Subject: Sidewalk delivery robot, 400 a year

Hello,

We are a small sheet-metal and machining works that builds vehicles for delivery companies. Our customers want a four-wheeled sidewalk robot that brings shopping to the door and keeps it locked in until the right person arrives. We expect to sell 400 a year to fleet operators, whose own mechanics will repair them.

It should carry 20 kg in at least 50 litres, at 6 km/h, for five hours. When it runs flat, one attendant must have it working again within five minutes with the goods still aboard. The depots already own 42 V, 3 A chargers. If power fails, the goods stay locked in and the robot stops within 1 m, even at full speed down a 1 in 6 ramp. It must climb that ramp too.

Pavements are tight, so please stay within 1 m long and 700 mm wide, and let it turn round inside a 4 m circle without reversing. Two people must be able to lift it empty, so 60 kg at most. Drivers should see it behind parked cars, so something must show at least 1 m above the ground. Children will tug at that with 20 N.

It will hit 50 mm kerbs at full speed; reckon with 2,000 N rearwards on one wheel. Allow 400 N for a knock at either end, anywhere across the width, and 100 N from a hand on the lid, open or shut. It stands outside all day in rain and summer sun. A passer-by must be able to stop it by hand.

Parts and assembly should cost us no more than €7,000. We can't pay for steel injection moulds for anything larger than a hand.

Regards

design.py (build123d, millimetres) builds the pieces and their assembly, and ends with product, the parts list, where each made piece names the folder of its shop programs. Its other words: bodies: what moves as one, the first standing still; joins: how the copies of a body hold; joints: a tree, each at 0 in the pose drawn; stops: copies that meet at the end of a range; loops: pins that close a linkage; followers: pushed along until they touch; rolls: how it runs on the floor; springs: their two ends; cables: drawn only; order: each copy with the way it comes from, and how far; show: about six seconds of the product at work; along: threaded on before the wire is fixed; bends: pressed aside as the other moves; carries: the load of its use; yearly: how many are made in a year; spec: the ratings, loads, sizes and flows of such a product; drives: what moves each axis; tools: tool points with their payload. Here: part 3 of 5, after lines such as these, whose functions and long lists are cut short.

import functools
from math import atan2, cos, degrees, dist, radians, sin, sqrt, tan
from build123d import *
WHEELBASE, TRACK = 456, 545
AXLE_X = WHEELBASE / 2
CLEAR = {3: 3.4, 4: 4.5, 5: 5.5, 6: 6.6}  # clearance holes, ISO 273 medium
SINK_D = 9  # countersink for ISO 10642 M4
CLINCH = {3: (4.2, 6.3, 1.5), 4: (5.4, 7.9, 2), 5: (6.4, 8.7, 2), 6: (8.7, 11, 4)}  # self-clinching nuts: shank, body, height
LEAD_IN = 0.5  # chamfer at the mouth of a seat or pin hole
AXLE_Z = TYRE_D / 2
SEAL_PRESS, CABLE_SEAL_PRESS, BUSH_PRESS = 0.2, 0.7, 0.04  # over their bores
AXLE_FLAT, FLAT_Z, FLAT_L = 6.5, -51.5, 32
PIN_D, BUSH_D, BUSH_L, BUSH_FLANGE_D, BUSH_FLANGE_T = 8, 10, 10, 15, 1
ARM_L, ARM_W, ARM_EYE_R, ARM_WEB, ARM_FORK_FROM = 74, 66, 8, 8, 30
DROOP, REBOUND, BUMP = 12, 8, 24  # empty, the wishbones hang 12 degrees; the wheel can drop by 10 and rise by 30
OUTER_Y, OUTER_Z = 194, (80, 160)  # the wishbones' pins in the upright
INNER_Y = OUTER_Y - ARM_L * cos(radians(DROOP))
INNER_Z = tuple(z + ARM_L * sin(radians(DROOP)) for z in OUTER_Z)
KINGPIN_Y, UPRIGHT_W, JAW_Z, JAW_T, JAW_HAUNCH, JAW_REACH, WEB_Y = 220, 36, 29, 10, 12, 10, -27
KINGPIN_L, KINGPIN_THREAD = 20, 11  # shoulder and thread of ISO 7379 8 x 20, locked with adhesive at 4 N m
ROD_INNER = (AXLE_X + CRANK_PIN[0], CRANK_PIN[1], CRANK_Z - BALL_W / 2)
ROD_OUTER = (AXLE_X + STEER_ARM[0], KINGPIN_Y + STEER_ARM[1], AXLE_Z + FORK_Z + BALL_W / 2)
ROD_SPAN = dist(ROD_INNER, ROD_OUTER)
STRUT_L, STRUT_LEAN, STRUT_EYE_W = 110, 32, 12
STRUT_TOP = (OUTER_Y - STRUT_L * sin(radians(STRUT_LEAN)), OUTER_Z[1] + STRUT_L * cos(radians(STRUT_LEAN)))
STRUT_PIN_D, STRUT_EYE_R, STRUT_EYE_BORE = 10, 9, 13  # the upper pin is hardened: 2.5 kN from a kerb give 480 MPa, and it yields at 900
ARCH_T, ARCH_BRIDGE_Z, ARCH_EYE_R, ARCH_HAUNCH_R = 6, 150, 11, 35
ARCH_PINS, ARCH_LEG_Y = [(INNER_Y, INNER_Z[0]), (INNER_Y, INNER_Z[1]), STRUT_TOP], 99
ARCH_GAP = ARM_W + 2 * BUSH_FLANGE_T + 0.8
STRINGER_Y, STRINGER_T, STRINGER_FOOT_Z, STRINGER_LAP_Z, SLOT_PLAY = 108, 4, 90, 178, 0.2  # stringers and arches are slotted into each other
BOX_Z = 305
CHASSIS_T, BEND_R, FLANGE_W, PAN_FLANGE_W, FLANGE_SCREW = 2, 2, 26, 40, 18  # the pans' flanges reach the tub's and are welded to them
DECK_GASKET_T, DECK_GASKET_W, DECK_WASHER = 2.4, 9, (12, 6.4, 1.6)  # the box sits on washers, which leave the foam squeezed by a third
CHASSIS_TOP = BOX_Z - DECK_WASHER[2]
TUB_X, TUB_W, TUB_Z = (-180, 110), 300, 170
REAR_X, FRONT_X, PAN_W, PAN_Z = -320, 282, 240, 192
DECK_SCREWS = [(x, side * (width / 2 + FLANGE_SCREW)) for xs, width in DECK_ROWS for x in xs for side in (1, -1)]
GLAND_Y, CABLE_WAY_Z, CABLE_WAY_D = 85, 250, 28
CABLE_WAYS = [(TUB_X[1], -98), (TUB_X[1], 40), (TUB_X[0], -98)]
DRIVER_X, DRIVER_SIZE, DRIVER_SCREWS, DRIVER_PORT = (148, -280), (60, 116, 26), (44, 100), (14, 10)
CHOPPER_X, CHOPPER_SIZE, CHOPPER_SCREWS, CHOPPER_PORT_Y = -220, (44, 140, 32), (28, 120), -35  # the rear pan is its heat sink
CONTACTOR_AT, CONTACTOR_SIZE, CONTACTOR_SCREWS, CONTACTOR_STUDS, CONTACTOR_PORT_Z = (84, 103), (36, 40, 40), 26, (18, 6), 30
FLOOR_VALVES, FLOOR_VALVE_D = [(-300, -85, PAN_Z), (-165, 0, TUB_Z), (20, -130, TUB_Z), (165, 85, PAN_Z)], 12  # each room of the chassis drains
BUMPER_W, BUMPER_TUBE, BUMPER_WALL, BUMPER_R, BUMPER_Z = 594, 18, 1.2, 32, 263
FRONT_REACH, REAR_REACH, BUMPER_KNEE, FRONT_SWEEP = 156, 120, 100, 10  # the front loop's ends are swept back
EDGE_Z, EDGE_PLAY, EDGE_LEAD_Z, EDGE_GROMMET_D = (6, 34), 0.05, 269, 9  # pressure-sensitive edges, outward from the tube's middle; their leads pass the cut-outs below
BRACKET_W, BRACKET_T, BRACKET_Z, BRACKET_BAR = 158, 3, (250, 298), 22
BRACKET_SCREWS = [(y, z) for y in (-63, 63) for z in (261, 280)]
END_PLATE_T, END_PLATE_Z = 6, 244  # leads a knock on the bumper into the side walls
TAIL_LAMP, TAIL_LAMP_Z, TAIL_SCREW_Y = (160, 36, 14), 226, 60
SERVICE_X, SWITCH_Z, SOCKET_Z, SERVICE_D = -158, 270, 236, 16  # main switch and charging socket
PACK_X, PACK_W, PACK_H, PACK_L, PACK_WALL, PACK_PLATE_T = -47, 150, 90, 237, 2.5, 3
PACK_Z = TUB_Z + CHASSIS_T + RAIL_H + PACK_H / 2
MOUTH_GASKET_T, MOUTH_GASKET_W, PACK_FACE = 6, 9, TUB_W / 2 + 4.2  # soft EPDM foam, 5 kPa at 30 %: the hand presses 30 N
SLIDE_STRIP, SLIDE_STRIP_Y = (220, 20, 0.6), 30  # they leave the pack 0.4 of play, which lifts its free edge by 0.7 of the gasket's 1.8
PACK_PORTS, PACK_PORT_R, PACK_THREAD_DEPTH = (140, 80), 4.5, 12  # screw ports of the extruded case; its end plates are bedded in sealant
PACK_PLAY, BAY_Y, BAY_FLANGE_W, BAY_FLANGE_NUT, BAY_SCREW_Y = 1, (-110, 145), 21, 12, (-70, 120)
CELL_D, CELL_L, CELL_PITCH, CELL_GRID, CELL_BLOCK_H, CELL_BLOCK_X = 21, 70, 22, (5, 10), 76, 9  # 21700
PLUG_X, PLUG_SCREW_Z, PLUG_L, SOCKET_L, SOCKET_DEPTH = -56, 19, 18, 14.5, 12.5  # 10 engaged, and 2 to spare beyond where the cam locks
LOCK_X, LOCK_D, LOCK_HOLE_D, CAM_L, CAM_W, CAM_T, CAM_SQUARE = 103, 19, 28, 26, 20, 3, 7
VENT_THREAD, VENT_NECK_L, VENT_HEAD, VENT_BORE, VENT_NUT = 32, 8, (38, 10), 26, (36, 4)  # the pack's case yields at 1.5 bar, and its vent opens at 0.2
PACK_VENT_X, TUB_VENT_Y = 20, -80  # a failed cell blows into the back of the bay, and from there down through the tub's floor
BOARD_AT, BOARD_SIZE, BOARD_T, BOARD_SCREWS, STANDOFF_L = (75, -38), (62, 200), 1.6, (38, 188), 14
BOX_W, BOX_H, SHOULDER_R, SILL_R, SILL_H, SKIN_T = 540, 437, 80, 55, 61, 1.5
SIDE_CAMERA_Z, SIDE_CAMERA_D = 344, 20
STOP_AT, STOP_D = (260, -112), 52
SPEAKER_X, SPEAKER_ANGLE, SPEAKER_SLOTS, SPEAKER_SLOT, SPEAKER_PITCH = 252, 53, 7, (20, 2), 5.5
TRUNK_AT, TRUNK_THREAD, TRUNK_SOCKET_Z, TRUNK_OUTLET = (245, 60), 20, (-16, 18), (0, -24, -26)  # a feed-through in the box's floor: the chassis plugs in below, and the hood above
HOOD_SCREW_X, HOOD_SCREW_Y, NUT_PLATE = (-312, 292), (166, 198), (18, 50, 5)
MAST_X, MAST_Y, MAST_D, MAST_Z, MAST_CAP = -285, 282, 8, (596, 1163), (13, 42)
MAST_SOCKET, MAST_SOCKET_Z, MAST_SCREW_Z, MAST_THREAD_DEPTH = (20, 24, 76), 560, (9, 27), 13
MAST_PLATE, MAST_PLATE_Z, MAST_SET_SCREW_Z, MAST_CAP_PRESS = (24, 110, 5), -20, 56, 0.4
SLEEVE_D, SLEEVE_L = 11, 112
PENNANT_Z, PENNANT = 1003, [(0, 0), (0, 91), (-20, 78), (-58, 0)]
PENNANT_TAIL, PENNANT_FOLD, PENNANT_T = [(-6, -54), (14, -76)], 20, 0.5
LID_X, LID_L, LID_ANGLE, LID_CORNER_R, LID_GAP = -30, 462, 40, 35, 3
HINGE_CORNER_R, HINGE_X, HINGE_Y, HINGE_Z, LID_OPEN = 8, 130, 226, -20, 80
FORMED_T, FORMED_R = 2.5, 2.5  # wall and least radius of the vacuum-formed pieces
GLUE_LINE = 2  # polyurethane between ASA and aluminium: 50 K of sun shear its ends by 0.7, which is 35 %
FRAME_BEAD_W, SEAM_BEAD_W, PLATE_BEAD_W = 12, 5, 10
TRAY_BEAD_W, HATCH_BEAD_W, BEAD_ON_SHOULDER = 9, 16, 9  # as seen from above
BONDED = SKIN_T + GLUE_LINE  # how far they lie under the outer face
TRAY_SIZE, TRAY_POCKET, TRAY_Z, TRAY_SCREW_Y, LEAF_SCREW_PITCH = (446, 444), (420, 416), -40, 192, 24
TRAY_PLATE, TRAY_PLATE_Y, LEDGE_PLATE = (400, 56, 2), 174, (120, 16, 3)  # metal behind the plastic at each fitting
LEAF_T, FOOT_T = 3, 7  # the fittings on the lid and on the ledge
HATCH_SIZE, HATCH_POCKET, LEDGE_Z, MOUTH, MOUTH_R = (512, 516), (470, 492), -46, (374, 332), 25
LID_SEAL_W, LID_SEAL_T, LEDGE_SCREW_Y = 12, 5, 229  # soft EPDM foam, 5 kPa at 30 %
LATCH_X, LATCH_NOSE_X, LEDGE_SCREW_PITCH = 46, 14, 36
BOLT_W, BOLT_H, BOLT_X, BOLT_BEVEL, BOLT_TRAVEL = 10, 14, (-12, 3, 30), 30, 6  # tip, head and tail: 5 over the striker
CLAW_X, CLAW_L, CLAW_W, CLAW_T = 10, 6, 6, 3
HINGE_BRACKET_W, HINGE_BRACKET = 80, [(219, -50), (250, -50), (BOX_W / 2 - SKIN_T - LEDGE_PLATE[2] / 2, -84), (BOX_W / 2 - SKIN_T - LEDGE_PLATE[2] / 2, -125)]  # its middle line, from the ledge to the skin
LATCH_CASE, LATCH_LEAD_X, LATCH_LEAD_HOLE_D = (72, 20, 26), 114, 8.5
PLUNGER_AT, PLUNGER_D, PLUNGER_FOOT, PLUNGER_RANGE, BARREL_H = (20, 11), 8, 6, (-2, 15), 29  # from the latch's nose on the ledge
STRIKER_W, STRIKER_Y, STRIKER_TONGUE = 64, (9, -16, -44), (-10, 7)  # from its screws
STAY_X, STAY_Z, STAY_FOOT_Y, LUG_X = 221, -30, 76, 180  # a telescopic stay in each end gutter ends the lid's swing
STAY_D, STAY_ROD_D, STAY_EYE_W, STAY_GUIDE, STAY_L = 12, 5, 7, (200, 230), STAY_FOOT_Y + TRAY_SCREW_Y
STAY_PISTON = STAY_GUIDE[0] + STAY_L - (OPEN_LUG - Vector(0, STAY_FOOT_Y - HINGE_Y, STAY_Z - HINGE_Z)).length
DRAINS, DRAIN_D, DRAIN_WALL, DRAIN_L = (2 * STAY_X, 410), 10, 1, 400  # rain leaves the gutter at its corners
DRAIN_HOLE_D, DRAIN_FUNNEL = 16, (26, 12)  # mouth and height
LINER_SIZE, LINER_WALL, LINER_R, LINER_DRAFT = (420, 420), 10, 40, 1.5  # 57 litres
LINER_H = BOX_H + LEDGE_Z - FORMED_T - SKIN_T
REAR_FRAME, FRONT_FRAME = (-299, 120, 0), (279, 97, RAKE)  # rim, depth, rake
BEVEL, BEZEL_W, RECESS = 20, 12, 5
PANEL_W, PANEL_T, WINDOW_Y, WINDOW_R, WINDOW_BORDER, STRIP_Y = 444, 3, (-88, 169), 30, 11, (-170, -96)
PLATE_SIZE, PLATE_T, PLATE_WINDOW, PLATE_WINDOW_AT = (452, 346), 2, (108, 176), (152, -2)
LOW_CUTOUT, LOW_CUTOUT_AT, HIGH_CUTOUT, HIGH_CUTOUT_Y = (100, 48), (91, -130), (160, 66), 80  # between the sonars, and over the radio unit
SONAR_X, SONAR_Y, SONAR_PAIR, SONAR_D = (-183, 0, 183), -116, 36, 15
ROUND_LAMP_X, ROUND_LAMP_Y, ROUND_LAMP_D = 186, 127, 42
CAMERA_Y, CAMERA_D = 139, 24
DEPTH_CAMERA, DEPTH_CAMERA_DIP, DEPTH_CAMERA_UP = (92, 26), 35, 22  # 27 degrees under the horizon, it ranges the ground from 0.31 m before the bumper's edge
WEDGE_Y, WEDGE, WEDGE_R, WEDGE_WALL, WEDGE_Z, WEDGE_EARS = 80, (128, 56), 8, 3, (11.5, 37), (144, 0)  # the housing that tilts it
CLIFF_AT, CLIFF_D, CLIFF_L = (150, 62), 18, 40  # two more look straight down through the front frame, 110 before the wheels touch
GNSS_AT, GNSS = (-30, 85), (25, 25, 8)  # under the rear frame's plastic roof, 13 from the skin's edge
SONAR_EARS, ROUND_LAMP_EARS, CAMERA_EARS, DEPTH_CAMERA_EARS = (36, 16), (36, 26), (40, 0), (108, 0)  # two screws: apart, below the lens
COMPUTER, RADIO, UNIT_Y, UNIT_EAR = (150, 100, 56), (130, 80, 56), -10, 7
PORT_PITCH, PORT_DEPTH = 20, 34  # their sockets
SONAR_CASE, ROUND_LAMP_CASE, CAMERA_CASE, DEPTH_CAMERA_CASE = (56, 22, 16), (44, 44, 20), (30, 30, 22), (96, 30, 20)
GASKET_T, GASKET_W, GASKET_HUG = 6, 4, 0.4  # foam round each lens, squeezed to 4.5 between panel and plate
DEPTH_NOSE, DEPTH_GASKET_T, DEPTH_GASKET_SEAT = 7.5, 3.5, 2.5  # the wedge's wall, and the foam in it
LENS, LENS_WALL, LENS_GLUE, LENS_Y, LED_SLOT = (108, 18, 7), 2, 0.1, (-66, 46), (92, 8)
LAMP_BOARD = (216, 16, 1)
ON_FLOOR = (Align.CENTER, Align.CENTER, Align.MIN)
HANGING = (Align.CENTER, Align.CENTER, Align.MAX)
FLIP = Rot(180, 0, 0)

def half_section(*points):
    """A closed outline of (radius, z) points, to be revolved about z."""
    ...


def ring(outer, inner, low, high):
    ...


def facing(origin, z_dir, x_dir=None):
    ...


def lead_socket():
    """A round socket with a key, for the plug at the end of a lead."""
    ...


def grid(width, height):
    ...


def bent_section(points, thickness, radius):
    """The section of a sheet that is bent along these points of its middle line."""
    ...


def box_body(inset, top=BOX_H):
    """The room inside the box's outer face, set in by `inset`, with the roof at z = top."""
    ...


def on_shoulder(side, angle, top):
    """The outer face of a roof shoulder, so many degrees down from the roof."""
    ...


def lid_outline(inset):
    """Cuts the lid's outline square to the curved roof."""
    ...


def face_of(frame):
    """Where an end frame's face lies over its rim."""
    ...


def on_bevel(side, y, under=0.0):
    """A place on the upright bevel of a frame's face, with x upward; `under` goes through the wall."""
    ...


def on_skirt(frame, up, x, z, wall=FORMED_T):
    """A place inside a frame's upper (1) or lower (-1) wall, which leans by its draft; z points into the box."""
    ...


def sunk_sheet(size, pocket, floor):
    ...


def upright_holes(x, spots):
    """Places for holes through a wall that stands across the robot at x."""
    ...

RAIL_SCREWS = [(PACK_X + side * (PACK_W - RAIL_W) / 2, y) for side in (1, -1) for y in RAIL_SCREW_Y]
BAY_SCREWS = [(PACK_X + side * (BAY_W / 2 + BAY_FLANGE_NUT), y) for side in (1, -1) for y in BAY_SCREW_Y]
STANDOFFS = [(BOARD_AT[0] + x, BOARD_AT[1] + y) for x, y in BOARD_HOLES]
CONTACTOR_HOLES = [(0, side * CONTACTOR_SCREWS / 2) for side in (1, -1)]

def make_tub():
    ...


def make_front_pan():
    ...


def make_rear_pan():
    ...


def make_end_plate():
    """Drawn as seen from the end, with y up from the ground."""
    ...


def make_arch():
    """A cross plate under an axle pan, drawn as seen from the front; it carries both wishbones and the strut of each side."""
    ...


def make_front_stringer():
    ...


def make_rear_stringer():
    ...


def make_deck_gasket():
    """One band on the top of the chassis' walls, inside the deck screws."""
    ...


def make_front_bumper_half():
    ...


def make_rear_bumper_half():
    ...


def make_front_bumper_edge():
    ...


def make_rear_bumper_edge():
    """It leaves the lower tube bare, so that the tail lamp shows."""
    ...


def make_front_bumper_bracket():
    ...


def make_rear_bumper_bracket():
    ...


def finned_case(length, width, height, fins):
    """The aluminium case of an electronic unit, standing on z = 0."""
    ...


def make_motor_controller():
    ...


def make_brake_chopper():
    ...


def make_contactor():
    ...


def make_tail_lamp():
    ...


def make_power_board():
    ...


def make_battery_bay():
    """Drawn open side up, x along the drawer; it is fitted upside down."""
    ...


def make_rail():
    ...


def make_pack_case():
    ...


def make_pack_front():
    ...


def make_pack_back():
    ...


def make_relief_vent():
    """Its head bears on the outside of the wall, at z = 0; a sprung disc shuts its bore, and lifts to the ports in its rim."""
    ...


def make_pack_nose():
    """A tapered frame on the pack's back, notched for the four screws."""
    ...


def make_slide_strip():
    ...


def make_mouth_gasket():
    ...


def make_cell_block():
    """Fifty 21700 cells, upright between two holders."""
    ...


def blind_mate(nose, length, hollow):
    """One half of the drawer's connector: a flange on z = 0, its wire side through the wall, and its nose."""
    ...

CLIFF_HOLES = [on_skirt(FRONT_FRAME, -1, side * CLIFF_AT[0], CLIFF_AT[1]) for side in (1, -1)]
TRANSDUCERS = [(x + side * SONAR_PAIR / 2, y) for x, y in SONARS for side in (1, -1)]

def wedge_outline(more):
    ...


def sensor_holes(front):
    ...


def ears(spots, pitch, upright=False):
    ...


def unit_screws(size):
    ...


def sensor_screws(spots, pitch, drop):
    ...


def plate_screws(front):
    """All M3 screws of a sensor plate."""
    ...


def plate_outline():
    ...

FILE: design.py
def sensor_plate(front):
    with BuildPart() as part:
        with BuildSketch():
            add(plate_outline())
            add(sensor_holes(front), mode=Mode.SUBTRACT)
            with Locations(*TRANSDUCERS):
                Circle(SONAR_D / 2 + 0.3, mode=Mode.SUBTRACT)
            with Locations(*ears([(0, PLATE_WINDOW_AT[1])], 2 * PLATE_WINDOW_AT[0])):
                RectangleRounded(*PLATE_WINDOW, 15, mode=Mode.SUBTRACT)
            with Locations(*ears([(0, LOW_CUTOUT_AT[1])], 2 * LOW_CUTOUT_AT[0])):
                RectangleRounded(*LOW_CUTOUT, 15, mode=Mode.SUBTRACT)
            if not front:
                with Locations((0, HIGH_CUTOUT_Y)):
                    RectangleRounded(*HIGH_CUTOUT, 15, mode=Mode.SUBTRACT)
            with Locations(*plate_screws(front)):
                Circle(CLINCH[3][0] / 2, mode=Mode.SUBTRACT)
        extrude(amount=PLATE_T)
    return part.part


def make_rear_sensor_plate():
    return sensor_plate(front=False)


def make_front_sensor_plate():
    return sensor_plate(front=True)


def make_plate_bead():
    with BuildPart() as bead:
        with BuildSketch():
            add(plate_outline())
            offset(plate_outline(), amount=-PLATE_BEAD_W, mode=Mode.SUBTRACT)
        extrude(amount=GLUE_LINE)
    return bead.part


def lens_body(wall):
    with BuildPart() as part:
        with BuildSketch():
            SlotOverall(LENS[0] - 2 * wall, LENS[1] - 2 * wall)
        extrude(amount=LENS[2] - wall, taper=5)
        fillet(part.edges().group_by(Axis.Z)[-1], 5 - wall)
    return part.part


def make_amber_lens():
    with BuildPart() as lens:
        add(lens_body(0))
        add(lens_body(LENS_WALL), mode=Mode.SUBTRACT)
    return lens.part


def make_lamp_board():
    with BuildPart() as board:
        with BuildSketch():
            RectangleRounded(*LAMP_BOARD[:2], 2)
        extrude(amount=LAMP_BOARD[2])
    return board.part


SENSOR_NOSE = PLATE_T + GLUE_LINE + FORMED_T + PANEL_T  # from the back of a sensor plate to the panel's face


def sensor(noses, case, pitch, drop, dish=0.0, length=SENSOR_NOSE):
    """A unit behind a sensor plate: its case, a flange with two screw holes, and noses that end flush with the panel."""
    with BuildPart() as unit:
        extrude(noses, length)
        Box(*case, align=HANGING)
        with BuildSketch():
            with Locations((0, -drop / 2)):
                RectangleRounded(pitch + 8, drop + 8, 3)
            with Locations(*sensor_screws([(0, 0)], pitch, drop)):
                Circle(CLEAR[3] / 2, mode=Mode.SUBTRACT)
        extrude(amount=-2)
        if dish:
            extrude(Pos(0, 0, length) * offset(noses, -dish, mode=Mode.PRIVATE), -1.5, mode=Mode.SUBTRACT)
    return unit.part


def make_sonar():
    with BuildSketch() as noses:
        with GridLocations(SONAR_PAIR, 0, 2, 1):
            Circle(SONAR_D / 2)
    return sensor(noses.sketch, SONAR_CASE, *SONAR_EARS, 1.5)


def make_round_lamp():
    return sensor(Circle(ROUND_LAMP_D / 2), ROUND_LAMP_CASE, *ROUND_LAMP_EARS)


def make_camera():
    return sensor(Circle(CAMERA_D / 2), CAMERA_CASE, *CAMERA_EARS, 4)


def make_depth_camera():
    return sensor(SlotOverall(*DEPTH_CAMERA), DEPTH_CAMERA_CASE, *DEPTH_CAMERA_EARS, 2, DEPTH_NOSE)


WEDGE_FACE = Pos(0, -WEDGE[1] / 2, WEDGE_Z[0]) * Rot(DEPTH_CAMERA_DIP, 0, 0) * Pos(0, DEPTH_CAMERA_UP, 0)
WEDGE_SEAT = WEDGE_FACE * Pos(0, 0, -DEPTH_NOSE)
DEPTH_CAMERA_SCREWS = sensor_screws([(0, 0)], *DEPTH_CAMERA_EARS)


def make_camera_wedge():
    """Stands out through the front window like a brow, and holds the depth camera in its sloping underside."""
    with BuildPart() as room:
        extrude(Pos(0, 0, -2) * wedge_outline(-WEDGE_WALL), WEDGE_Z[1] - WEDGE_WALL + 2)
        split(bisect_by=Plane(WEDGE_SEAT), keep=Keep.BOTTOM)
    with BuildPart() as wedge:
        extrude(wedge_outline(0), WEDGE_Z[1])
        split(bisect_by=Plane(WEDGE_FACE), keep=Keep.BOTTOM)
        with BuildSketch():
            RectangleRounded(WEDGE_EARS[0] + 10, WEDGE[1] + 6, WEDGE_R)
            with Locations(*sensor_screws([(0, 0)], *WEDGE_EARS)):
                Circle(CLEAR[3] / 2, mode=Mode.SUBTRACT)
        extrude(amount=-2)
        add(room.part, mode=Mode.SUBTRACT)
        for more, depth in ((0.6, DEPTH_NOSE), (2 * GASKET_W + 0.4, DEPTH_GASKET_SEAT)):  # the camera's nose, and its gasket
            with BuildSketch(Plane(WEDGE_SEAT)):
                SlotOverall(DEPTH_CAMERA[0] + more, DEPTH_CAMERA[1] + more)
            extrude(amount=depth, mode=Mode.SUBTRACT)
        with BuildSketch(Plane(WEDGE_SEAT)):
            with Locations(*DEPTH_CAMERA_SCREWS):
                Circle(2)  # M3 inserts
        extrude(amount=5.5, mode=Mode.SUBTRACT)
    return wedge.part


def make_wedge_gasket():
    with BuildPart() as gasket:
        extrude(wedge_outline(GASKET_W), GASKET_T)
        extrude(wedge_outline(-GASKET_HUG / 2), GASKET_T, mode=Mode.SUBTRACT)
    return gasket.part


def make_cliff_sensor():
    """Its head bears on the outside of the wall, at z = 0."""
    with BuildPart() as barrel:
        add(ring(CLIFF_D, 0, 0, CLIFF_L))
        add(ring(CLIFF_D + 6, 0, -3, 0))
    return barrel.part


def antenna(size):
    with BuildPart() as case:
        with BuildSketch():
            RectangleRounded(*size[:2], 4)
        extrude(amount=size[2])
    return case.part


def lens_gasket(length, width, thickness=GASKET_T):
    with BuildPart() as gasket:
        with BuildSketch():
            for more, mode in ((2 * GASKET_W, Mode.ADD), (-GASKET_HUG, Mode.SUBTRACT)):
                if length > width:
                    SlotOverall(length + more, width + more, mode=mode)
                else:
                    Circle((width + more) / 2, mode=mode)
        extrude(amount=thickness)
    return gasket.part


def make_sonar_gasket():
    return lens_gasket(SONAR_D, SONAR_D)


def make_lamp_gasket():
    return lens_gasket(ROUND_LAMP_D, ROUND_LAMP_D)


def make_camera_gasket():
    return lens_gasket(CAMERA_D, CAMERA_D)


def make_depth_camera_gasket():
    return lens_gasket(*DEPTH_CAMERA, DEPTH_GASKET_T)


def port(size, x, y, n):
    """The n-th socket from the middle of that edge of a unit which faces (x, y); z points out of it."""
    return facing((x * size[0] / 2 + abs(y) * n * PORT_PITCH, y * size[1] / 2 + abs(x) * n * PORT_PITCH, -PORT_DEPTH), (x, y, 0))


def flanged_unit(size, fins):
    """Hangs behind a sensor plate, with sockets all round."""
    row = (size[0] - PORT_PITCH) // (2 * PORT_PITCH)
    with BuildPart() as unit:
        add(Rot(180, 0, 0) * finned_case(*size, fins))
        Box(size[0] + 4 * UNIT_EAR, size[1], 2, align=HANGING)
        with Locations(*unit_screws(size)):
            Hole(CLEAR[3] / 2)
        with Locations(*[port(size, 0, y, n) for y in (1, -1) for n in range(-row, row + 1)], *[port(size, x, 0, n) for x in (1, -1) for n in range(-1, 2)]):
            add(lead_socket())
    return unit.part


def make_side_camera():
    with BuildPart() as camera:
        add(ring(26, 0, -22, 0))
        add(ring(SIDE_CAMERA_D, 0, 0, SKIN_T + 1))
        add(ring(SIDE_CAMERA_D - 8, 0, SKIN_T, SKIN_T + 1), mode=Mode.SUBTRACT)
    return camera.part


def make_speaker():
    """Its rim follows the inside of the shoulder."""
    with BuildPart() as speaker:
        Box(44, 26, 18, align=HANGING)
        with Locations(Pos(0, 0, -SHOULDER_R) * Rot(0, 90, 0)):
            Cylinder(SHOULDER_R - SKIN_T, 50, mode=Mode.INTERSECT)
        Box(38, 20, 5, align=HANGING, mode=Mode.SUBTRACT)
    return speaker.part


def make_stop_button():
    with BuildPart() as button:
        add(ring(STOP_D, 0, 0, 8))
        fillet(button.edges().group_by(Axis.Z)[-1], 3)
        add(ring(STOP_D - 10, STOP_D - 13, 3, 8), mode=Mode.SUBTRACT)
        add(ring(STOP_D - 13, 0, 8, 10))
        add(ring(22, 0, -14, 0))
        add(ring(19, 0, -36, -14))
    return button.part


def mast_socket_section():
    with BuildSketch() as section:
        Rectangle(*MAST_SOCKET[:2])
        chamfer(section.vertices().group_by(Axis.Y)[-1], 4)
    return section.sketch


def make_mast_socket():
    height = MAST_SOCKET[2]
    with BuildPart() as socket:
        extrude(mast_socket_section(), height)
        with Locations((0, 0, height)):
            Hole(MAST_D / 2 + 0.05, MAST_SOCKET_Z + height - MAST_Z[0])
        with Locations(*[Pos(0, BOX_W / 2 - MAST_Y, z) * Rot(90, 0, 0) for z in MAST_SCREW_Z]):
            Hole(2.5, MAST_THREAD_DEPTH)  # M5
            Hole(2.1, MAST_THREAD_DEPTH + 3)
        with BuildSketch(Plane.XZ):
            with Locations((0, MAST_SET_SCREW_Z)):
                Circle(2.5)  # M5
        extrude(amount=-MAST_SOCKET[1], mode=Mode.SUBTRACT)
    return socket.part


def make_mast_plate():
    """Backs the skin behind the socket; y runs up from the socket's foot."""
    with BuildPart() as plate:
        with BuildSketch():
            with Locations((0, MAST_PLATE_Z)):
                RectangleRounded(*MAST_PLATE[:2], 6, align=(Align.CENTER, Align.MIN))
            with Locations(*[(0, z) for z in MAST_SCREW_Z]):
                Circle(CLEAR[5] / 2, mode=Mode.SUBTRACT)
        extrude(amount=MAST_PLATE[2])
    return plate.part


def make_flag_sleeve():
    return ring(SLEEVE_D, MAST_D + 0.1, 0, SLEEVE_L)


def make_mast_cap():
    with BuildPart() as cap:
        add(ring(MAST_CAP[0], 0, -MAST_CAP[1], 0))
        fillet(cap.edges().group_by(Axis.Z)[-1], 4)
        add(ring(MAST_D - MAST_CAP_PRESS, 0, -MAST_CAP[1], -4), mode=Mode.SUBTRACT)
    return cap.part


def make_pennant():
    reach, radius = -PENNANT[-1][0], 4
    fold = Axis((0, 0, -radius), (1, 0, 0))
    with BuildPart() as pennant:
        with BuildSketch():
            Polygon(*PENNANT, align=None)
        extrude(amount=PENNANT_T)
        with BuildSketch(Plane.XZ):
            Rectangle(reach, PENNANT_T, align=(Align.MAX, Align.MIN))
        revolve(axis=fold, revolution_arc=PENNANT_FOLD)
        with BuildSketch(Plane(Pos(0, 0, -radius) * Rot(PENNANT_FOLD, 0, 0) * Pos(0, 0, radius))):
            Polygon((0, 0), (-reach, 0), *PENNANT_TAIL, align=None)
        extrude(amount=PENNANT_T)
    return pennant.part


# ================================================================ Lid and hold
TRAY_UNDER = TRAY_Z - FORMED_T
TRAY_SCREWS = ears([(HINGE_X, TRAY_SCREW_Y), (-HINGE_X, TRAY_SCREW_Y), *[(x, -TRAY_SCREW_Y) for x in (0, LUG_X, -LUG_X)]], LEAF_SCREW_PITCH)
SIDE_FITTINGS, END_FITTINGS = [(HINGE_X, LEDGE_SCREW_Y), (-HINGE_X, LEDGE_SCREW_Y), (LATCH_X, -LEDGE_SCREW_Y)], [(STAY_X, STAY_FOOT_Y), (-STAY_X, STAY_FOOT_Y)]
LEDGE_SCREWS = ears(SIDE_FITTINGS, LEDGE_SCREW_PITCH) + ears(END_FITTINGS, LEDGE_SCREW_PITCH, True)
LEDGE_HOLES = [(LEDGE_SCREWS, CLEAR[4]), ([(LATCH_LEAD_X, -LEDGE_SCREW_Y)], LATCH_LEAD_HOLE_D), (grid(*DRAINS), DRAIN_D + 0.1)]

def make_lid():
    with BuildPart() as lid:
        add(lid_outline(LID_GAP))
        add(box_body(0, 0), mode=Mode.INTERSECT)
        add(box_body(SKIN_T, 0), mode=Mode.SUBTRACT)
    return lid.part


def make_lid_tray():
    with BuildPart() as tray:
        add(sunk_sheet(TRAY_SIZE, TRAY_POCKET, TRAY_Z))
        with Locations((0, 0, TRAY_Z)), Locations(*TRAY_SCREWS):
            Hole(CLEAR[4] / 2, 3)
    return tray.part


def make_hatch_frame():
    with BuildPart() as hatch:
        add(sunk_sheet(HATCH_SIZE, HATCH_POCKET, LEDGE_Z))
        with BuildSketch(Plane.XY.offset(LEDGE_Z)):
            RectangleRounded(*MOUTH, MOUTH_R)
            for points, diameter in LEDGE_HOLES:
                with Locations(*points):
                    Circle(diameter / 2)
        extrude(amount=-FORMED_T, mode=Mode.SUBTRACT)
    return hatch.part


def flange_bead(size, width):
    """Lies between the roof's sheet and the edge of a formed piece's flange."""
    with BuildPart() as bead:
        with BuildSketch():
            Rectangle(*size)
            Rectangle(size[0] - 2 * width, size[1] - 2 * BEAD_ON_SHOULDER, mode=Mode.SUBTRACT)
        extrude(amount=-SHOULDER_R)
        add(box_body(SKIN_T, 0), mode=Mode.INTERSECT)
        add(box_body(BONDED, 0), mode=Mode.SUBTRACT)
    return bead.part


def make_tray_bead():
    return flange_bead(TRAY_SIZE, TRAY_BEAD_W)


def make_hatch_bead():
    return flange_bead(HATCH_SIZE, HATCH_BEAD_W)


def make_lid_seal():
    with BuildPart() as seal:
        with BuildSketch():
            for more, mode in ((2 + LID_SEAL_W, Mode.ADD), (2, Mode.SUBTRACT)):
                RectangleRounded(MOUTH[0] + 2 * more, MOUTH[1] + 2 * more, MOUTH_R + more, mode=mode)
        extrude(amount=LID_SEAL_T)
    return seal.part


def liner_body(wall):
    less = 2 * (LINER_H - wall) * tan(radians(LINER_DRAFT))
    with BuildPart() as part:
        for z, taper in ((wall, less), (LINER_H, 0)):
            with BuildSketch(Plane.XY.offset(z)):
                RectangleRounded(LINER_SIZE[0] - 2 * wall - taper, LINER_SIZE[1] - 2 * wall - taper, LINER_R - wall - taper / 2)
        loft()
        fillet(part.edges().group_by(Axis.Z)[0], 8)
    return part.part


def make_liner():
    with BuildPart() as liner:
        add(liner_body(0))
        add(liner_body(LINER_WALL), mode=Mode.SUBTRACT)
        with Locations(*[(x - LID_X, y) for x, y in DECK_SCREWS if abs(x - LID_X) < LINER_SIZE[0] / 2]):
            Cone(6, 5.5, 4, align=ON_FLOOR, mode=Mode.SUBTRACT)  # it is located on the deck nuts
    return liner.part


def tray_plate(screws):
    """Bonded into the tray, it spreads the load of the fittings and holds their nuts; y runs toward the lid's edge."""
    with BuildPart() as plate:
        with BuildSketch():
            with Locations((0, TRAY_PLATE_Y)):
                RectangleRounded(*TRAY_PLATE[:2], 10)
            with Locations(*[(x, abs(y)) for x, y in screws]):
                Circle(CLINCH[4][0] / 2, mode=Mode.SUBTRACT)
        extrude(amount=TRAY_PLATE[2])
    return plate.part


def make_hinge_plate():
    return tray_plate(TRAY_SCREWS[:4])


def make_striker_plate():
    return tray_plate(TRAY_SCREWS[4:])


def make_ledge_plate():
    with BuildPart() as plate:
        with BuildSketch():
            RectangleRounded(*LEDGE_PLATE[:2], 5)
            with Locations(*ears([(0, 0)], LEDGE_SCREW_PITCH)):
                Circle(CLEAR[4] / 2, mode=Mode.SUBTRACT)
        extrude(amount=LEDGE_PLATE[2])
    return plate.part


def make_hinge_bracket():
    """Under a hinge's foot; it leads the hinge's friction past the plastic ledge into the skin."""
    thickness = LEDGE_PLATE[2]
    with BuildPart() as bracket:
        extrude(Plane.YZ * bent_section(HINGE_BRACKET, thickness, thickness), HINGE_BRACKET_W / 2, both=True)
        with Locations(*ears([(0, LEDGE_SCREW_Y)], LEDGE_SCREW_PITCH)):
            Hole(CLEAR[4] / 2)
    return bracket.part


def make_drain():
    return ring(DRAIN_D, DRAIN_D - 2 * DRAIN_WALL, 0, DRAIN_L)


def leaf_holes(x, y, top):
    """Where the two countersunk screws of a fitting under the tray go in."""
    return [Pos(*spot, top - LEAF_T) * FLIP for spot in ears([(x, y)], LEAF_SCREW_PITCH)]


def make_striker():
    """Its tongue reaches across the gutter, beside the latch's case and under its bolt."""
    half, root = STRIKER_W / 2, STRIKER_Y[1]
    tongue = [(STRIKER_TONGUE[1], root), (STRIKER_TONGUE[1], STRIKER_Y[2]), (STRIKER_TONGUE[0], STRIKER_Y[2])]
    with BuildPart() as striker:
        with BuildSketch() as outline:
            Polygon((half, STRIKER_Y[0]), (-half, STRIKER_Y[0]), (-half, root), *tongue[::-1], (half, root), align=None)
            fillet(outline.vertices(), 3)
        extrude(amount=-LEAF_T)
        with Locations(*leaf_holes(0, 0, 0)):
            CounterSinkHole(CLEAR[4] / 2, SINK_D / 2, LEAF_T, 90)
    return striker.part


BOLT_Z = TRAY_UNDER - LEDGE_Z + 0.3  # just over the striker, from the ledge
BOLT_TOP = BOLT_Z + BOLT_H
PLUNGER_TIP = sqrt((SHOULDER_R - BONDED - FORMED_T - PLUNGER_D / 2 - 0.03) ** 2 - (LEDGE_SCREW_Y - PLUNGER_AT[1] - BOX_W / 2 + SHOULDER_R) ** 2) - SHOULDER_R - LEDGE_Z


def bolt_blocks():
    """Head, tail, stop lug, the lug by which the claw draws the bolt and the one by which it bars it, each as x0, x1, z0, z1."""
    tip, head, tail = BOLT_X
    draw, bar, top = CLAW_X + CLAW_W / 2 + 0.05, CLAW_X - CLAW_L - CLAW_W / 2 - 0.05, BOLT_TOP + CLAW_T + 0.1
    return [(tip, head, BOLT_Z, BOLT_TOP), (head, tail, BOLT_TOP - 7, BOLT_TOP), (tail - 4, tail, BOLT_TOP - 11, BOLT_TOP), (draw, draw + 4, BOLT_TOP, top), (bar - 3, bar, BOLT_TOP, top)]


def make_latch_case():
    """Stands on the ledge, with its bolt along x; the barrel beside it holds the plunger. Servo and springs lie inside."""
    with BuildPart() as case:
        with Locations((LATCH_CASE[0] / 2 - 5, 0, 0)):
            Box(*LATCH_CASE, align=ON_FLOOR)
        with Locations(*ears([(LATCH_X - LATCH_NOSE_X, 0)], LEDGE_SCREW_PITCH)):
            Hole(2, 9)
        with Locations(PLUNGER_AT):
            add(ring(PLUNGER_D + 4, 0, 0, BARREL_H))
            add(ring(PLUNGER_D + 2.1, 0, PLUNGER_FOOT + PLUNGER_RANGE[0], PLUNGER_FOOT + 2 + PLUNGER_RANGE[1]), mode=Mode.SUBTRACT)
            add(ring(PLUNGER_D + 0.06, 0, PLUNGER_FOOT, BARREL_H), mode=Mode.SUBTRACT)
        for x0, x1, z0, z1 in bolt_blocks():
            with Locations((x0, 0, z0 - 0.05)):
                Box(x1 - x0 + BOLT_TRAVEL, BOLT_W + 0.1, z1 - z0 + 0.1, align=(Align.MIN, Align.CENTER, Align.MIN), mode=Mode.SUBTRACT)
        with Locations((CLAW_X, 0, BOLT_TOP + 0.05)):
            with Locations((0, CLAW_W / 2 + 0.2, 0)):
                Box(2 * CLAW_L + CLAW_W + 0.4, CLAW_L + CLAW_W + 0.4, CLAW_T + 0.1, align=(Align.CENTER, Align.MAX, Align.MIN), mode=Mode.SUBTRACT)
            add(ring(3, 0, 0, CLAW_T + 0.1))
    return case.part


def make_latch_bolt():
    """Its spring throws it. The closing striker runs down its bevel and pushes it back, and it snaps over; then the claw deadlocks it."""
    tip, rise = BOLT_X[0], BOLT_H - 2
    with BuildPart() as bolt:
        with BuildSketch(Plane.XZ):
            for x0, x1, z0, z1 in bolt_blocks():
                with Locations((x0, z0)):
                    Rectangle(x1 - x0, z1 - z0, align=Align.MIN)
            Polygon((tip, BOLT_TOP - rise), (tip + rise * tan(radians(BOLT_BEVEL)), BOLT_TOP), (tip, BOLT_TOP), align=None, mode=Mode.SUBTRACT)
            Polygon((tip, BOLT_Z), (tip + 2, BOLT_Z), (tip, BOLT_Z + 0.6), align=None, mode=Mode.SUBTRACT)
        extrude(amount=BOLT_W / 2, both=True)
    return bolt.part


def make_latch_claw():
    with BuildPart() as claw:
        with BuildSketch():
            SlotCenterPoint((-CLAW_L / 2, 0), (0, 0), CLAW_W)
            Circle(1.53, mode=Mode.SUBTRACT)
        extrude(amount=CLAW_T)
    return claw.part


def make_latch_plunger():
    """Lifts the unlocked lid far enough for fingers to get under its edge."""
    with BuildPart() as plunger:
        add(ring(PLUNGER_D + 2, 0, PLUNGER_FOOT, PLUNGER_FOOT + 2))
        add(ring(PLUNGER_D, 0, PLUNGER_FOOT, PLUNGER_TIP))
        with Locations((0, 0, PLUNGER_TIP)):
            Sphere(PLUNGER_D / 2)
    return plunger.part


def hinge_knuckle(x0, x1, radius=5):
    return Rot(0, 90, 0) * ring(2 * radius, 0, x0, x1)


def make_hinge_base():
    """About the hinge's axis, which lies along x."""
    ledge = LEDGE_Z - HINGE_Z
    with BuildPart() as base:
        with Locations((0, LEDGE_SCREW_Y - HINGE_Y, ledge)):
            Box(LEDGE_SCREW_PITCH + 12, 16, FOOT_T, align=ON_FLOOR)
            with Locations(*ears([(0, 0)], LEDGE_SCREW_PITCH)):
                Hole(2)
        for x0, x1 in ((-14, -7.1), (7.1, 14)):
            add(hinge_knuckle(x0, x1))
            with Locations(((x0 + x1) / 2, -1.5, 0)):
                Box(x1 - x0, 7, -ledge, align=HANGING)
        add(hinge_knuckle(-14, 14, 3))
    return base.part


def make_hinge_leaf():
    under, y = TRAY_UNDER - HINGE_Z, TRAY_SCREW_Y - HINGE_Y
    with BuildPart() as leaf:
        add(hinge_knuckle(-7, 7))
        with Locations((0, y - 9, under)):
            Box(LEAF_SCREW_PITCH + 14, -y + 1, LEAF_T, align=(Align.CENTER, Align.MIN, Align.MAX))
        with BuildSketch(Plane.YZ):
            Polygon((y, under), (y, under - LEAF_T), (-8, under - LEAF_T), (-8, -8), (0, -4), (0, 3), (-12, -3), (-12, under), align=None)
        extrude(amount=7, both=True)
        add(hinge_knuckle(-8, 8, 3.03), mode=Mode.SUBTRACT)
        with Locations(*leaf_holes(0, y, under)):
            CounterSinkHole(CLEAR[4] / 2, SINK_D / 2, LEAF_T, 90)
    return leaf.part


def stay_fork(drop):
    """Two cheeks that stand `drop` under their pin, which lies along x."""
    with BuildPart() as fork:
        for x0, x1 in ((-STAY_D / 2, -STAY_EYE_W / 2 - 0.1), (STAY_EYE_W / 2 + 0.1, STAY_D / 2)):
            add(hinge_knuckle(x0, x1, STAY_D / 2))
            with Locations(((x0 + x1) / 2, 0, 0)):
                Box(x1 - x0, STAY_D, drop, align=HANGING)
        add(hinge_knuckle(-STAY_D / 2, STAY_D / 2, STAY_ROD_D / 2))
    return fork.part


def make_stay_foot():
    with BuildPart() as foot:
        add(stay_fork(STAY_Z - LEDGE_Z))
        with Locations((0, 0, LEDGE_Z - STAY_Z)):
            Box(STAY_D, LEDGE_SCREW_PITCH + 12, FOOT_T, align=ON_FLOOR)
            with Locations(*ears([(0, 0)], LEDGE_SCREW_PITCH, True)):
                Hole(2, FOOT_T)
    return foot.part


def make_stay_lug():
    under, inboard = TRAY_UNDER - STAY_Z, LUG_X - STAY_X
    with BuildPart() as lug:
        add(stay_fork(-under))
        with Locations((STAY_D / 2, 0, under)):
            Box(STAY_D / 2 - inboard + LEAF_SCREW_PITCH / 2 + 7, 14, LEAF_T, align=(Align.MAX, Align.CENTER, Align.MAX))
        with Locations(*leaf_holes(inboard, 0, under)):
            CounterSinkHole(CLEAR[4] / 2, SINK_D / 2, LEAF_T, 90)
    return lug.part


def stay_eye(z, way):
    """An eye at height z, with a neck that runs up or down from it."""
    with BuildPart() as eye:
        with Locations((0, 0, z)):
            add(hinge_knuckle(-STAY_EYE_W / 2, STAY_EYE_W / 2, STAY_D / 2))
            Cylinder(STAY_ROD_D / 2, STAY_D, align=ON_FLOOR if way > 0 else HANGING)
            add(hinge_knuckle(-STAY_D, STAY_D, STAY_ROD_D / 2 + 0.03), mode=Mode.SUBTRACT)
    return eye.part


def make_stay_tube():
    """Along z from its eye; the rod's piston meets its guide when the lid is open."""
    with BuildPart() as tube:
        add(stay_eye(0, 1))
        add(ring(STAY_D, 0, STAY_D / 2 + 2, STAY_GUIDE[1]))
        add(ring(STAY_D - 2, 0, STAY_PISTON - 12, STAY_GUIDE[0]), mode=Mode.SUBTRACT)
        add(ring(STAY_ROD_D + 0.06, 0, *STAY_GUIDE), mode=Mode.SUBTRACT)
    return tube.part


def make_stay_rod():
    with BuildPart() as rod:
        add(stay_eye(STAY_L, -1))
        add(ring(STAY_ROD_D, 0, STAY_PISTON, STAY_L - STAY_D / 2))
        add(ring(STAY_D - 2.06, 0, STAY_PISTON - 8, STAY_PISTON))
    return rod.part


# ================================================================ Standard parts
def screw_shank(d, length):
    return [(0, -length), (0.4 * d, -length), (d / 2, 0.1 * d - length)]


def with_socket(outline, key, top):
    with BuildPart() as screw:
        revolve(half_section(*outline, (0, top)), Axis.Z)
        with BuildSketch(Plane.XY.offset(top)):
            RegularPolygon(key / 2, 6, major_radius=False)
        extrude(amount=-0.55 * key, mode=Mode.SUBTRACT)
    return screw.part


def cap_screw(d, length):
    head, key = {3: (5.5, 2.5), 4: (7, 3), 5: (8.5, 4), 6: (10, 5)}[d]
    return with_socket([*screw_shank(d, length), (d / 2, 0), (head / 2, 0), (head / 2, 0.9 * d), (0.45 * head, d)], key, d)


def button_screw(d, length):
    head, key = 1.9 * d, {3: 2, 4: 2.5, 5: 3, 6: 4}[d]
    return with_socket([*screw_shank(d, length), (d / 2, 0), (head / 2, 0), (head / 2, 0.08 * d), (0.45 * head, 0.22 * d), (0.33 * head, 0.44 * d), (0.2 * head, 0.55 * d)], key, 0.55 * d)


def countersunk_screw(d, length):
    return with_socket([*screw_shank(d, length), (d / 2, -0.62 * d), (1.12 * d, 0)], 2.5, 0)


def set_screw(d, length):
    return with_socket([*screw_shank(d, length), (d / 2, 0)], d / 2, 0)


def make_kingpin_screw():
    """ISO 7379 shoulder screw; the origin is where its shoulder seats."""
    r, top = PIN_D / 2 - 0.01, KINGPIN_L + 5.5
    return with_socket([*screw_shank(6, KINGPIN_THREAD), (3, 0), (r, 0), (r, KINGPIN_L), (6.5, KINGPIN_L), (6.5, top)], 4, top)


def hex_nut(d, flats, height):
    with BuildPart() as nut:
        with BuildSketch():
            RegularPolygon(flats / 2, 6, major_radius=False)
            Circle(d / 2, mode=Mode.SUBTRACT)
        extrude(amount=height)
    return nut.part


def clinch_nut(d):
    shank, body, height = CLINCH[d]
    with BuildPart() as nut:
        revolve(half_section((d / 2, -0.9), (shank / 2, -0.9), (shank / 2, 0), (body / 2, 0), (body / 2, height), (d / 2, height)), Axis.Z)
    return nut.part


CLIPS = {PIN_D: (6, 12, 0.7), STRUT_PIN_D: (8, 16, 1)}  # DIN 6799 by pin: groove, outside, thickness


def clevis_pin(diameter, grip):
    r, head, (groove, _, clip) = diameter / 2 - 0.02, diameter / 2 + 2.5, CLIPS[diameter]
    neck, tip = -grip - clip - 0.05, -grip - 4
    with BuildPart() as pin:
        end = [(r, -grip), (groove / 2, -grip), (groove / 2, neck), (r, neck), (r, tip + 1.5), (r - 1, tip), (0, tip)]
        revolve(half_section((0, 3), (head - 0.5, 3), (head, 2.5), (head, 0), (r, 0), *end), Axis.Z)
    return pin.part


def pin_clip(diameter):
    groove, outside, thickness = CLIPS[diameter]
    with BuildPart() as clip:
        add(ring(outside, groove, 0, thickness))
        with Locations((outside / 2, 0, 0)):
            Box(outside, 0.87 * groove, 3 * thickness, mode=Mode.SUBTRACT)
    return clip.part


def make_bush():
    outer, bore, nose = (BUSH_D + BUSH_PRESS) / 2, (PIN_D + 0.03) / 2, BUSH_FLANGE_T - BUSH_L
    with BuildPart() as bush:
        flange = [(outer, 0), (BUSH_FLANGE_D / 2, 0), (BUSH_FLANGE_D / 2, BUSH_FLANGE_T), (bore + LEAD_IN, BUSH_FLANGE_T), (bore, BUSH_FLANGE_T - LEAD_IN)]
        revolve(half_section((bore, nose), (outer - 0.4, nose), (outer, nose + 0.7), *flange), Axis.Z)
    return bush.part


def make_gland():
    with BuildPart() as gland:
        add(hex_nut(6.5, 15, 3.5))
        revolve(half_section((3.25, -8), (6, -8), (6, 5.5), (8.35, 5.5), (8.35, 16), (6, 22), (3.25, 22)), Axis.Z)
    return gland.part


def grommet(hole, wall, lip=2, rubber=3):
    r = hole / 2
    with BuildPart() as part:
        revolve(half_section((r - rubber, -2), (r + lip, -2), (r + lip, 0), (r, 0), (r, wall), (r + lip, wall), (r + lip, wall + 2), (r - rubber, wall + 2)), Axis.Z)
    return part.part


def make_floor_valve():
    """A rubber duckbill in a grommet: water runs out, and spray stays outside."""
    with BuildPart() as valve:
        add(grommet(FLOOR_VALVE_D, CHASSIS_T, lip=1.5))
        with Locations((0, 0, -2)):
            Cone(1.5, FLOOR_VALVE_D / 2 - 1, 6, align=HANGING)
    return valve.part


def make_floor_grommet():
    """Its funnel gathers a drain as the hood comes down."""
    top, (mouth, height) = SKIN_T + 2, DRAIN_FUNNEL
    with BuildPart() as part:
        add(grommet(DRAIN_HOLE_D, SKIN_T, lip=1.5))
        revolve(half_section((DRAIN_D / 2, top), (DRAIN_D / 2 + 2, top), (mouth / 2 + 2, top + height), (mouth / 2, top + height)), Axis.Z)
    return part.part


def panel_part(bezel, proud):
    """A round switch or socket with an M16 neck."""
    with BuildPart() as part:
        add(ring(bezel, 0, 0, 2))
        add(ring(bezel - 6, 0, 2, proud))
        add(ring(SERVICE_D, 0, -12, 0))
        add(ring(SERVICE_D - 3, 0, -22, -12))
    return part.part


# ================================================================ Places
UP, DOWN, FORE, AFT, LEFT, RIGHT = (0, 0, 1), (0, 0, -1), (1, 0, 0), (-1, 0, 0), (0, 1, 0), (0, -1, 0)
CORNERS = {"front left": (1, 1), "front right": (1, -1), "rear left": (-1, 1), "rear right": (-1, -1)}  # end, side
SIDES = [Pos(end * AXLE_X, 0, 0) * Rot(0, 0, 90 - 90 * side) for end, side in CORNERS.values()]  # y points outboard
WHEELS = [facing((end * AXLE_X, side * TRACK / 2, AXLE_Z), (0, side, 0), FORE if end > 0 else DOWN) for end, side in CORNERS.values()]
ARMS = [corner * Pos(0, INNER_Y, z) * Rot(-DROOP, 0, 0) for corner in SIDES for z in INNER_Z]
ARM_BUSHES = [Pos(x * ARM_W / 2, 0, 0) * Rot(0, x * 90, 0) for x in (1, -1)] + [Pos(x * (UPRIGHT_W / 2 + BUSH_FLANGE_T + 0.2), ARM_L, 0) * Rot(0, -x * 90, 0) for x in (1, -1)]
UPRIGHTS = [corner * Pos(0, KINGPIN_Y, AXLE_Z) for corner in SIDES]
KNUCKLES = [Pos(AXLE_X, side * KINGPIN_Y, AXLE_Z) for side in (1, -1)]
CLAMPS = [wheel * Pos(AXLE_FLAT, 0, FLAT_Z) * Rot(0, 90, 0) * Rot(0, 0, 90) for wheel in WHEELS]
STRUTS = [corner * Pos(0, *STRUT_TOP) * Rot(STRUT_LEAN, 0, 0) for corner in SIDES]
OVER_ARCHES = ARCH_GAP + 2 * ARCH_T
LONG_GRIP, SHORT_GRIP = OVER_ARCHES + 0.8, ARM_W + 0.5  # end play over welded and over milled faces


def pins(width, spots):
    """Pins of all corners, their heads toward the nearer end of the robot."""
    return [facing((end * (AXLE_X + width / 2 + 0.05), side * y, z), (end, 0, 0), (0, -side, 0)) for end, side in CORNERS.values() for y, z in spots]


LONG_PINS, STRUT_PINS = pins(OVER_ARCHES, ARCH_PINS[:2]), pins(OVER_ARCHES, [STRUT_TOP])
SHORT_PINS = pins(ARM_W, [(OUTER_Y, z) for z in OUTER_Z])
BALLS = [(x, side * y, z) for side in (1, -1) for x, y, z in (ROD_INNER, ROD_OUTER)]
ROD_YAW, ROD_DIP = degrees(atan2(ROD_OUTER[1] - ROD_INNER[1], ROD_OUTER[0] - ROD_INNER[0])), degrees(atan2(ROD_INNER[2] - ROD_OUTER[2], dist(ROD_INNER[:2], ROD_OUTER[:2])))
RODS = [Pos(ball) * Rot(0, 0, side * ROD_YAW) * Rot(0, ROD_DIP, 0) for ball, side in zip(BALLS[::2], (1, -1))]
ROD_ENDS = [rod * end for rod in RODS for end in (Pos(), Pos(ROD_SPAN, 0, 0) * Rot(0, 0, 180))]
ACTUATOR = Pos(AXLE_X, 0, PAN_Z + CHASSIS_T)
WALLS = [Pos(FRONT_X, 0, 0), Pos(REAR_X, 0, 0) * Rot(0, 0, 180)]  # the chassis' two ends, x outward
END_PLATES = [wall * facing((-CHASSIS_T, 0, 0), AFT, RIGHT) for wall in WALLS]
STRINGERS = [facing((end * AXLE_X, side * STRINGER_Y, 0), (0, end, 0), (-end, 0, 0)) for end, side in CORNERS.values()]
CHOPPER, CONTACTOR = Pos(CHOPPER_X, 0, PAN_Z + CHASSIS_T), Pos(*CONTACTOR_AT, TUB_Z + CHASSIS_T)
SLIDE_STRIPS = [facing((PACK_X + x * (PACK_W / 2 + PACK_PLAY), SLIDE_STRIP_Y, PACK_Z + z * (PACK_H / 2 + PACK_PLAY)), (-x, 0, -z), LEFT) for x, z in ((1, 0), (-1, 0), (0, 1))]
GLANDS = [Pos(end * AXLE_X, side * GLAND_Y, PAN_Z) for end, side in CORNERS.values()]
SERVICE = [facing((SERVICE_X, TUB_W / 2, z), LEFT, FORE) for z in (SWITCH_Z, SOCKET_Z)]
PACK = facing((PACK_X, PACK_FACE, PACK_Z), RIGHT, FORE)
CELLS, LOCK = PACK * Pos(CELL_BLOCK_X, 0, PACK_L / 2), PACK * Pos(LOCK_X, 0, 0)
PLUG, SOCKET = PACK * Pos(PLUG_X, 0, PACK_L + PACK_PLATE_T), facing((PACK_X + PLUG_X, BAY_Y[0] + CHASSIS_T, PACK_Z), LEFT, FORE)
VENTS = [PACK * Pos(PACK_VENT_X, 0, PACK_L + PACK_PLATE_T), Pos(PACK_X, TUB_VENT_Y, TUB_Z) * FLIP]
BOARD = Pos(*BOARD_AT, TUB_Z + STANDOFF_L)
BOX, ROOF = Pos(0, 0, BOX_Z), Pos(LID_X, 0, BOX_Z + BOX_H)
FRAMES = [facing((frame[0], 0, BOX_Z + BOX_H / 2), (end, 0, 0), (0, end, 0)) for frame, end in ((FRONT_FRAME, 1), (REAR_FRAME, -1))]
FACES = [place * face_of(frame) for place, frame in zip(FRAMES, (FRONT_FRAME, REAR_FRAME))]
PANELS = [face * Pos(0, 0, -RECESS) for face in FACES]
PLATES = [panel * Pos(0, 0, -FORMED_T - GLUE_LINE - PLATE_T) for panel in PANELS]
SENSOR_FIXINGS = [plate * Pos(spot) for plate, front in zip(PLATES, (True, False)) for spot in plate_screws(front)]
DEPTH_SEAT, TRUNK = PLATES[0] * Pos(0, WEDGE_Y) * WEDGE_SEAT, BOX * Pos(TRUNK_AT)
UNDER_ROOF = TRUNK * Pos(0, 0, BOX_H - SKIN_T)
CLIFF_SENSORS = [FRAMES[0] * hole for hole in CLIFF_HOLES]
GNSS_SEAT = FRAMES[1] * on_skirt(REAR_FRAME, 1, *GNSS_AT)
ANTENNAS = [panel * Pos(side * PLATE_WINDOW_AT[0], PLATE_WINDOW_AT[1]) * FLIP for panel, side in zip(PANELS, (-1, 1))]  # both on the right
LAMP_BOARDS = [face * on_bevel(side, sum(LENS_Y) / 2, FORMED_T + LAMP_BOARD[2]) for face in FACES for side in (1, -1)]
SEAM_STRIPS = [facing(((FRONT_FRAME[0] + REAR_FRAME[0]) / 2, side * (BOX_W / 2 - SKIN_T), BOX_Z + SILL_R), (0, -side, 0), (side, 0, 0)) for side in (1, -1)]
SIDE_CAMERAS = [facing((0, side * (BOX_W / 2 - SKIN_T), BOX_Z + SIDE_CAMERA_Z), (0, side, 0)) for side in (1, -1)]
SPEAKER = BOX * Pos(SPEAKER_X, 0, 0) * on_shoulder(-1, SPEAKER_ANGLE, BOX_H)
STOP = Pos(*STOP_AT, BOX_Z + BOX_H)
HINGES = [ROOF * Pos(side * HINGE_X, HINGE_Y, HINGE_Z) for side in (1, -1)]
LATCH = ROOF * Pos(LATCH_NOSE_X, -LEDGE_SCREW_Y, LEDGE_Z)
CLAW = LATCH * Pos(CLAW_X, 0, BOLT_TOP + 0.1)
STAY_FEET = [ROOF * Pos(x, y, STAY_Z) for x, y in END_FITTINGS]
STAYS = [foot * Rot(90, 0, 0) for foot in STAY_FEET]  # z runs toward the lug
MAST_TOP, MAST_BACK = Pos(MAST_X, MAST_Y, MAST_Z[1]), facing((MAST_X, BOX_W / 2 - SKIN_T, MAST_SOCKET_Z), RIGHT, FORE)


def lip_height(frame, x):
    """The inside of a frame's lower wall under the far edge of a nut plate at x."""
    return BOX_Z + BOX_H / 2 + on_skirt(frame, -1, 0, abs(x - frame[0]) + NUT_PLATE[0] / 2).position.Y


NUT_PLATES = [Pos(x, side * sum(HOOD_SCREW_Y) / 2, lip_height(frame, x)) for x, frame in zip(HOOD_SCREW_X, (REAR_FRAME, FRONT_FRAME)) for side in (1, -1)]


def at(places, part, *offsets):
    """A copy of the part at each offset from each place."""
    return [place * offset * part for place in places for offset in offsets or [Pos()]]


def spots(points, z=0.0, turn=Pos()):
    return [Pos(x, y, z) * turn for x, y in points]


if __name__ == "__main__":
    assembly = Compound(children=[
        Location() * make_tub(),  # Tub-1
        Location() * make_front_pan(),  # Front pan-1
        Location() * make_rear_pan(),  # Rear pan-1
        *at([facing((end * AXLE_X + way * (ARCH_GAP + ARCH_T) / 2, 0, 0), (end, 0, 0), (0, end, 0)) for end in (1, -1) for way in (1, -1)], make_arch()),  # Arch
        *at(STRINGERS[:2], make_front_stringer()),  # Front stringer
        *at(STRINGERS[2:], make_rear_stringer()),  # Rear stringer
        *at(END_PLATES, make_end_plate()),  # End plate
        *at(END_PLATES, clinch_nut(6), *spots(BRACKET_SCREWS, END_PLATE_T)),  # Bumper nut
        *at(spots(STANDOFFS, TUB_Z), ring(4.2, 3, 0, STANDOFF_L)),  # Standoff
        WALLS[0] * Pos(0, 0, BUMPER_Z) * make_front_bumper_bracket(),  # Front bumper bracket-1
        WALLS[1] * Pos(0, 0, BUMPER_Z) * make_rear_bumper_bracket(),  # Rear bumper bracket-1
        *at(WALLS[:1], make_front_bumper_half(), *[facing((FRONT_REACH, 0, BUMPER_Z), FORE, way) for way in (LEFT, RIGHT)]),  # Front bumper half
        *at(WALLS[1:], make_rear_bumper_half(), *[facing((REAR_REACH, 0, BUMPER_Z), FORE, way) for way in (LEFT, RIGHT)]),  # Rear bumper half
        WALLS[0] * facing((FRONT_REACH, 0, BUMPER_Z), FORE, LEFT) * make_front_bumper_edge(),  # Front bumper edge-1
        WALLS[1] * facing((REAR_REACH, 0, BUMPER_Z), FORE, LEFT) * make_rear_bumper_edge(),  # Rear bumper edge-1
        *at(WALLS, grommet(EDGE_GROMMET_D, CHASSIS_T, lip=1), facing((0, 0, EDGE_LEAD_Z), AFT)),  # Edge grommet
        *at(WALLS, cap_screw(6, 16), *upright_holes(BRACKET_T, BRACKET_SCREWS)),  # Bumper screw
        facing((REAR_X, 0, TAIL_LAMP_Z), AFT, RIGHT) * make_tail_lamp(),  # Tail lamp-1
        *at(upright_holes(REAR_X + CHASSIS_T, [(side * TAIL_SCREW_Y, TAIL_LAMP_Z + 8) for side in (1, -1)]), button_screw(4, 10)),  # Tail lamp screw
        SERVICE[0] * panel_part(20, 3),  # Main switch-1
        SERVICE[1] * panel_part(22, 6),  # Charging socket-1
        *at(SERVICE, hex_nut(SERVICE_D, 19, 3), Pos(0, 0, -CHASSIS_T - 3)),  # Panel nut
        *at([facing((x, y, CABLE_WAY_Z), AFT if x > 0 else FORE) for x, y in CABLE_WAYS], grommet(CABLE_WAY_D, CHASSIS_T)),  # Tub grommet
        *at(GLANDS, make_gland(), FLIP),  # Gland
        *at(GLANDS, hex_nut(12, 15, 3), Pos(0, 0, CHASSIS_T)),  # Gland nut
        *at([Pos(x, 0, PAN_Z + CHASSIS_T) for x in DRIVER_X], make_motor_controller()),  # Motor controller
        *at([Pos(x, 0, PAN_Z) for x in DRIVER_X], button_screw(4, 8), *spots(grid(*DRIVER_SCREWS), 0, FLIP)),  # Controller screw
        CHOPPER * make_brake_chopper(),  # Brake chopper-1
        *at([CHOPPER], button_screw(4, 8), *spots(grid(*CHOPPER_SCREWS), -CHASSIS_T, FLIP)),  # Chopper screw
        CONTACTOR * make_contactor(),  # Contactor-1
        *at([CONTACTOR], button_screw(4, 8), *spots(CONTACTOR_HOLES, -CHASSIS_T, FLIP)),  # Contactor screw
        *at([Pos(valve) for valve in FLOOR_VALVES], make_floor_valve()),  # Floor valve
        BOARD * make_power_board(),  # Power board-1
        *at(spots(STANDOFFS, TUB_Z + STANDOFF_L + BOARD_T), cap_screw(3, 8)),  # Board screw
        Pos(0, 0, CHASSIS_TOP) * make_deck_gasket(),  # Deck gasket-1
        *at(spots(DECK_SCREWS, CHASSIS_TOP), ring(*DECK_WASHER[:2], 0, DECK_WASHER[2])),  # Deck washer

        facing((PACK_X, 0, TUB_Z + CHASSIS_T), DOWN, LEFT) * make_battery_bay(),  # Battery bay-1
        *at(spots(BAY_SCREWS, TUB_Z + 2 * CHASSIS_T), clinch_nut(4)),  # Bay nut

        *at(spots(BAY_SCREWS, TUB_Z, FLIP), button_screw(4, 8)),  # Bay screw
        *at([Pos(x, BAY_Y[1], TUB_Z + CHASSIS_T) for x, _ in RAIL_SCREWS[::2]], make_rail()),  # Rail
        *at(spots(RAIL_SCREWS, TUB_Z, FLIP), button_screw(4, 12)),  # Rail screw
        *at(SLIDE_STRIPS, make_slide_strip()),  # Slide strip
        SOCKET * blind_mate((18, 28), SOCKET_L, (14.4, 24.4, SOCKET_DEPTH)),  # Battery socket-1
        PLUG * blind_mate((14, 24), PLUG_L, None),  # Battery plug-1
        *at([SOCKET * Pos(0, 0, -CHASSIS_T), PLUG * Pos(0, 0, -PACK_PLATE_T)], cap_screw(3, 8), *spots(ears([(0, 0)], 2 * PLUG_SCREW_Z, True), 0, FLIP)),  # Connector screw
        PACK * Pos(0, 0, PACK_FACE - TUB_W / 2) * make_mouth_gasket(),  # Mouth gasket-1
        PACK * make_pack_case(),  # Pack case-1
        PACK * make_pack_front(),  # Pack front-1
        PACK * Pos(0, 0, PACK_L) * make_pack_back(),  # Pack back-1
        PACK * Pos(0, 0, PACK_L + PACK_PLATE_T) * make_pack_nose(),  # Pack nose-1
        *at(VENTS, make_relief_vent()),  # Relief vent
        *at([vent * FLIP * Pos(0, 0, wall) for vent, wall in zip(VENTS, (PACK_PLATE_T, CHASSIS_T))], hex_nut(VENT_THREAD, *VENT_NUT)),  # Vent nut
        *at([PACK], button_screw(4, 12), *spots(grid(*PACK_PORTS), -PACK_PLATE_T, FLIP), *spots(grid(*PACK_PORTS), PACK_L + PACK_PLATE_T)),  # Pack screw
        CELLS * make_cell_block(),  # Cell block-1
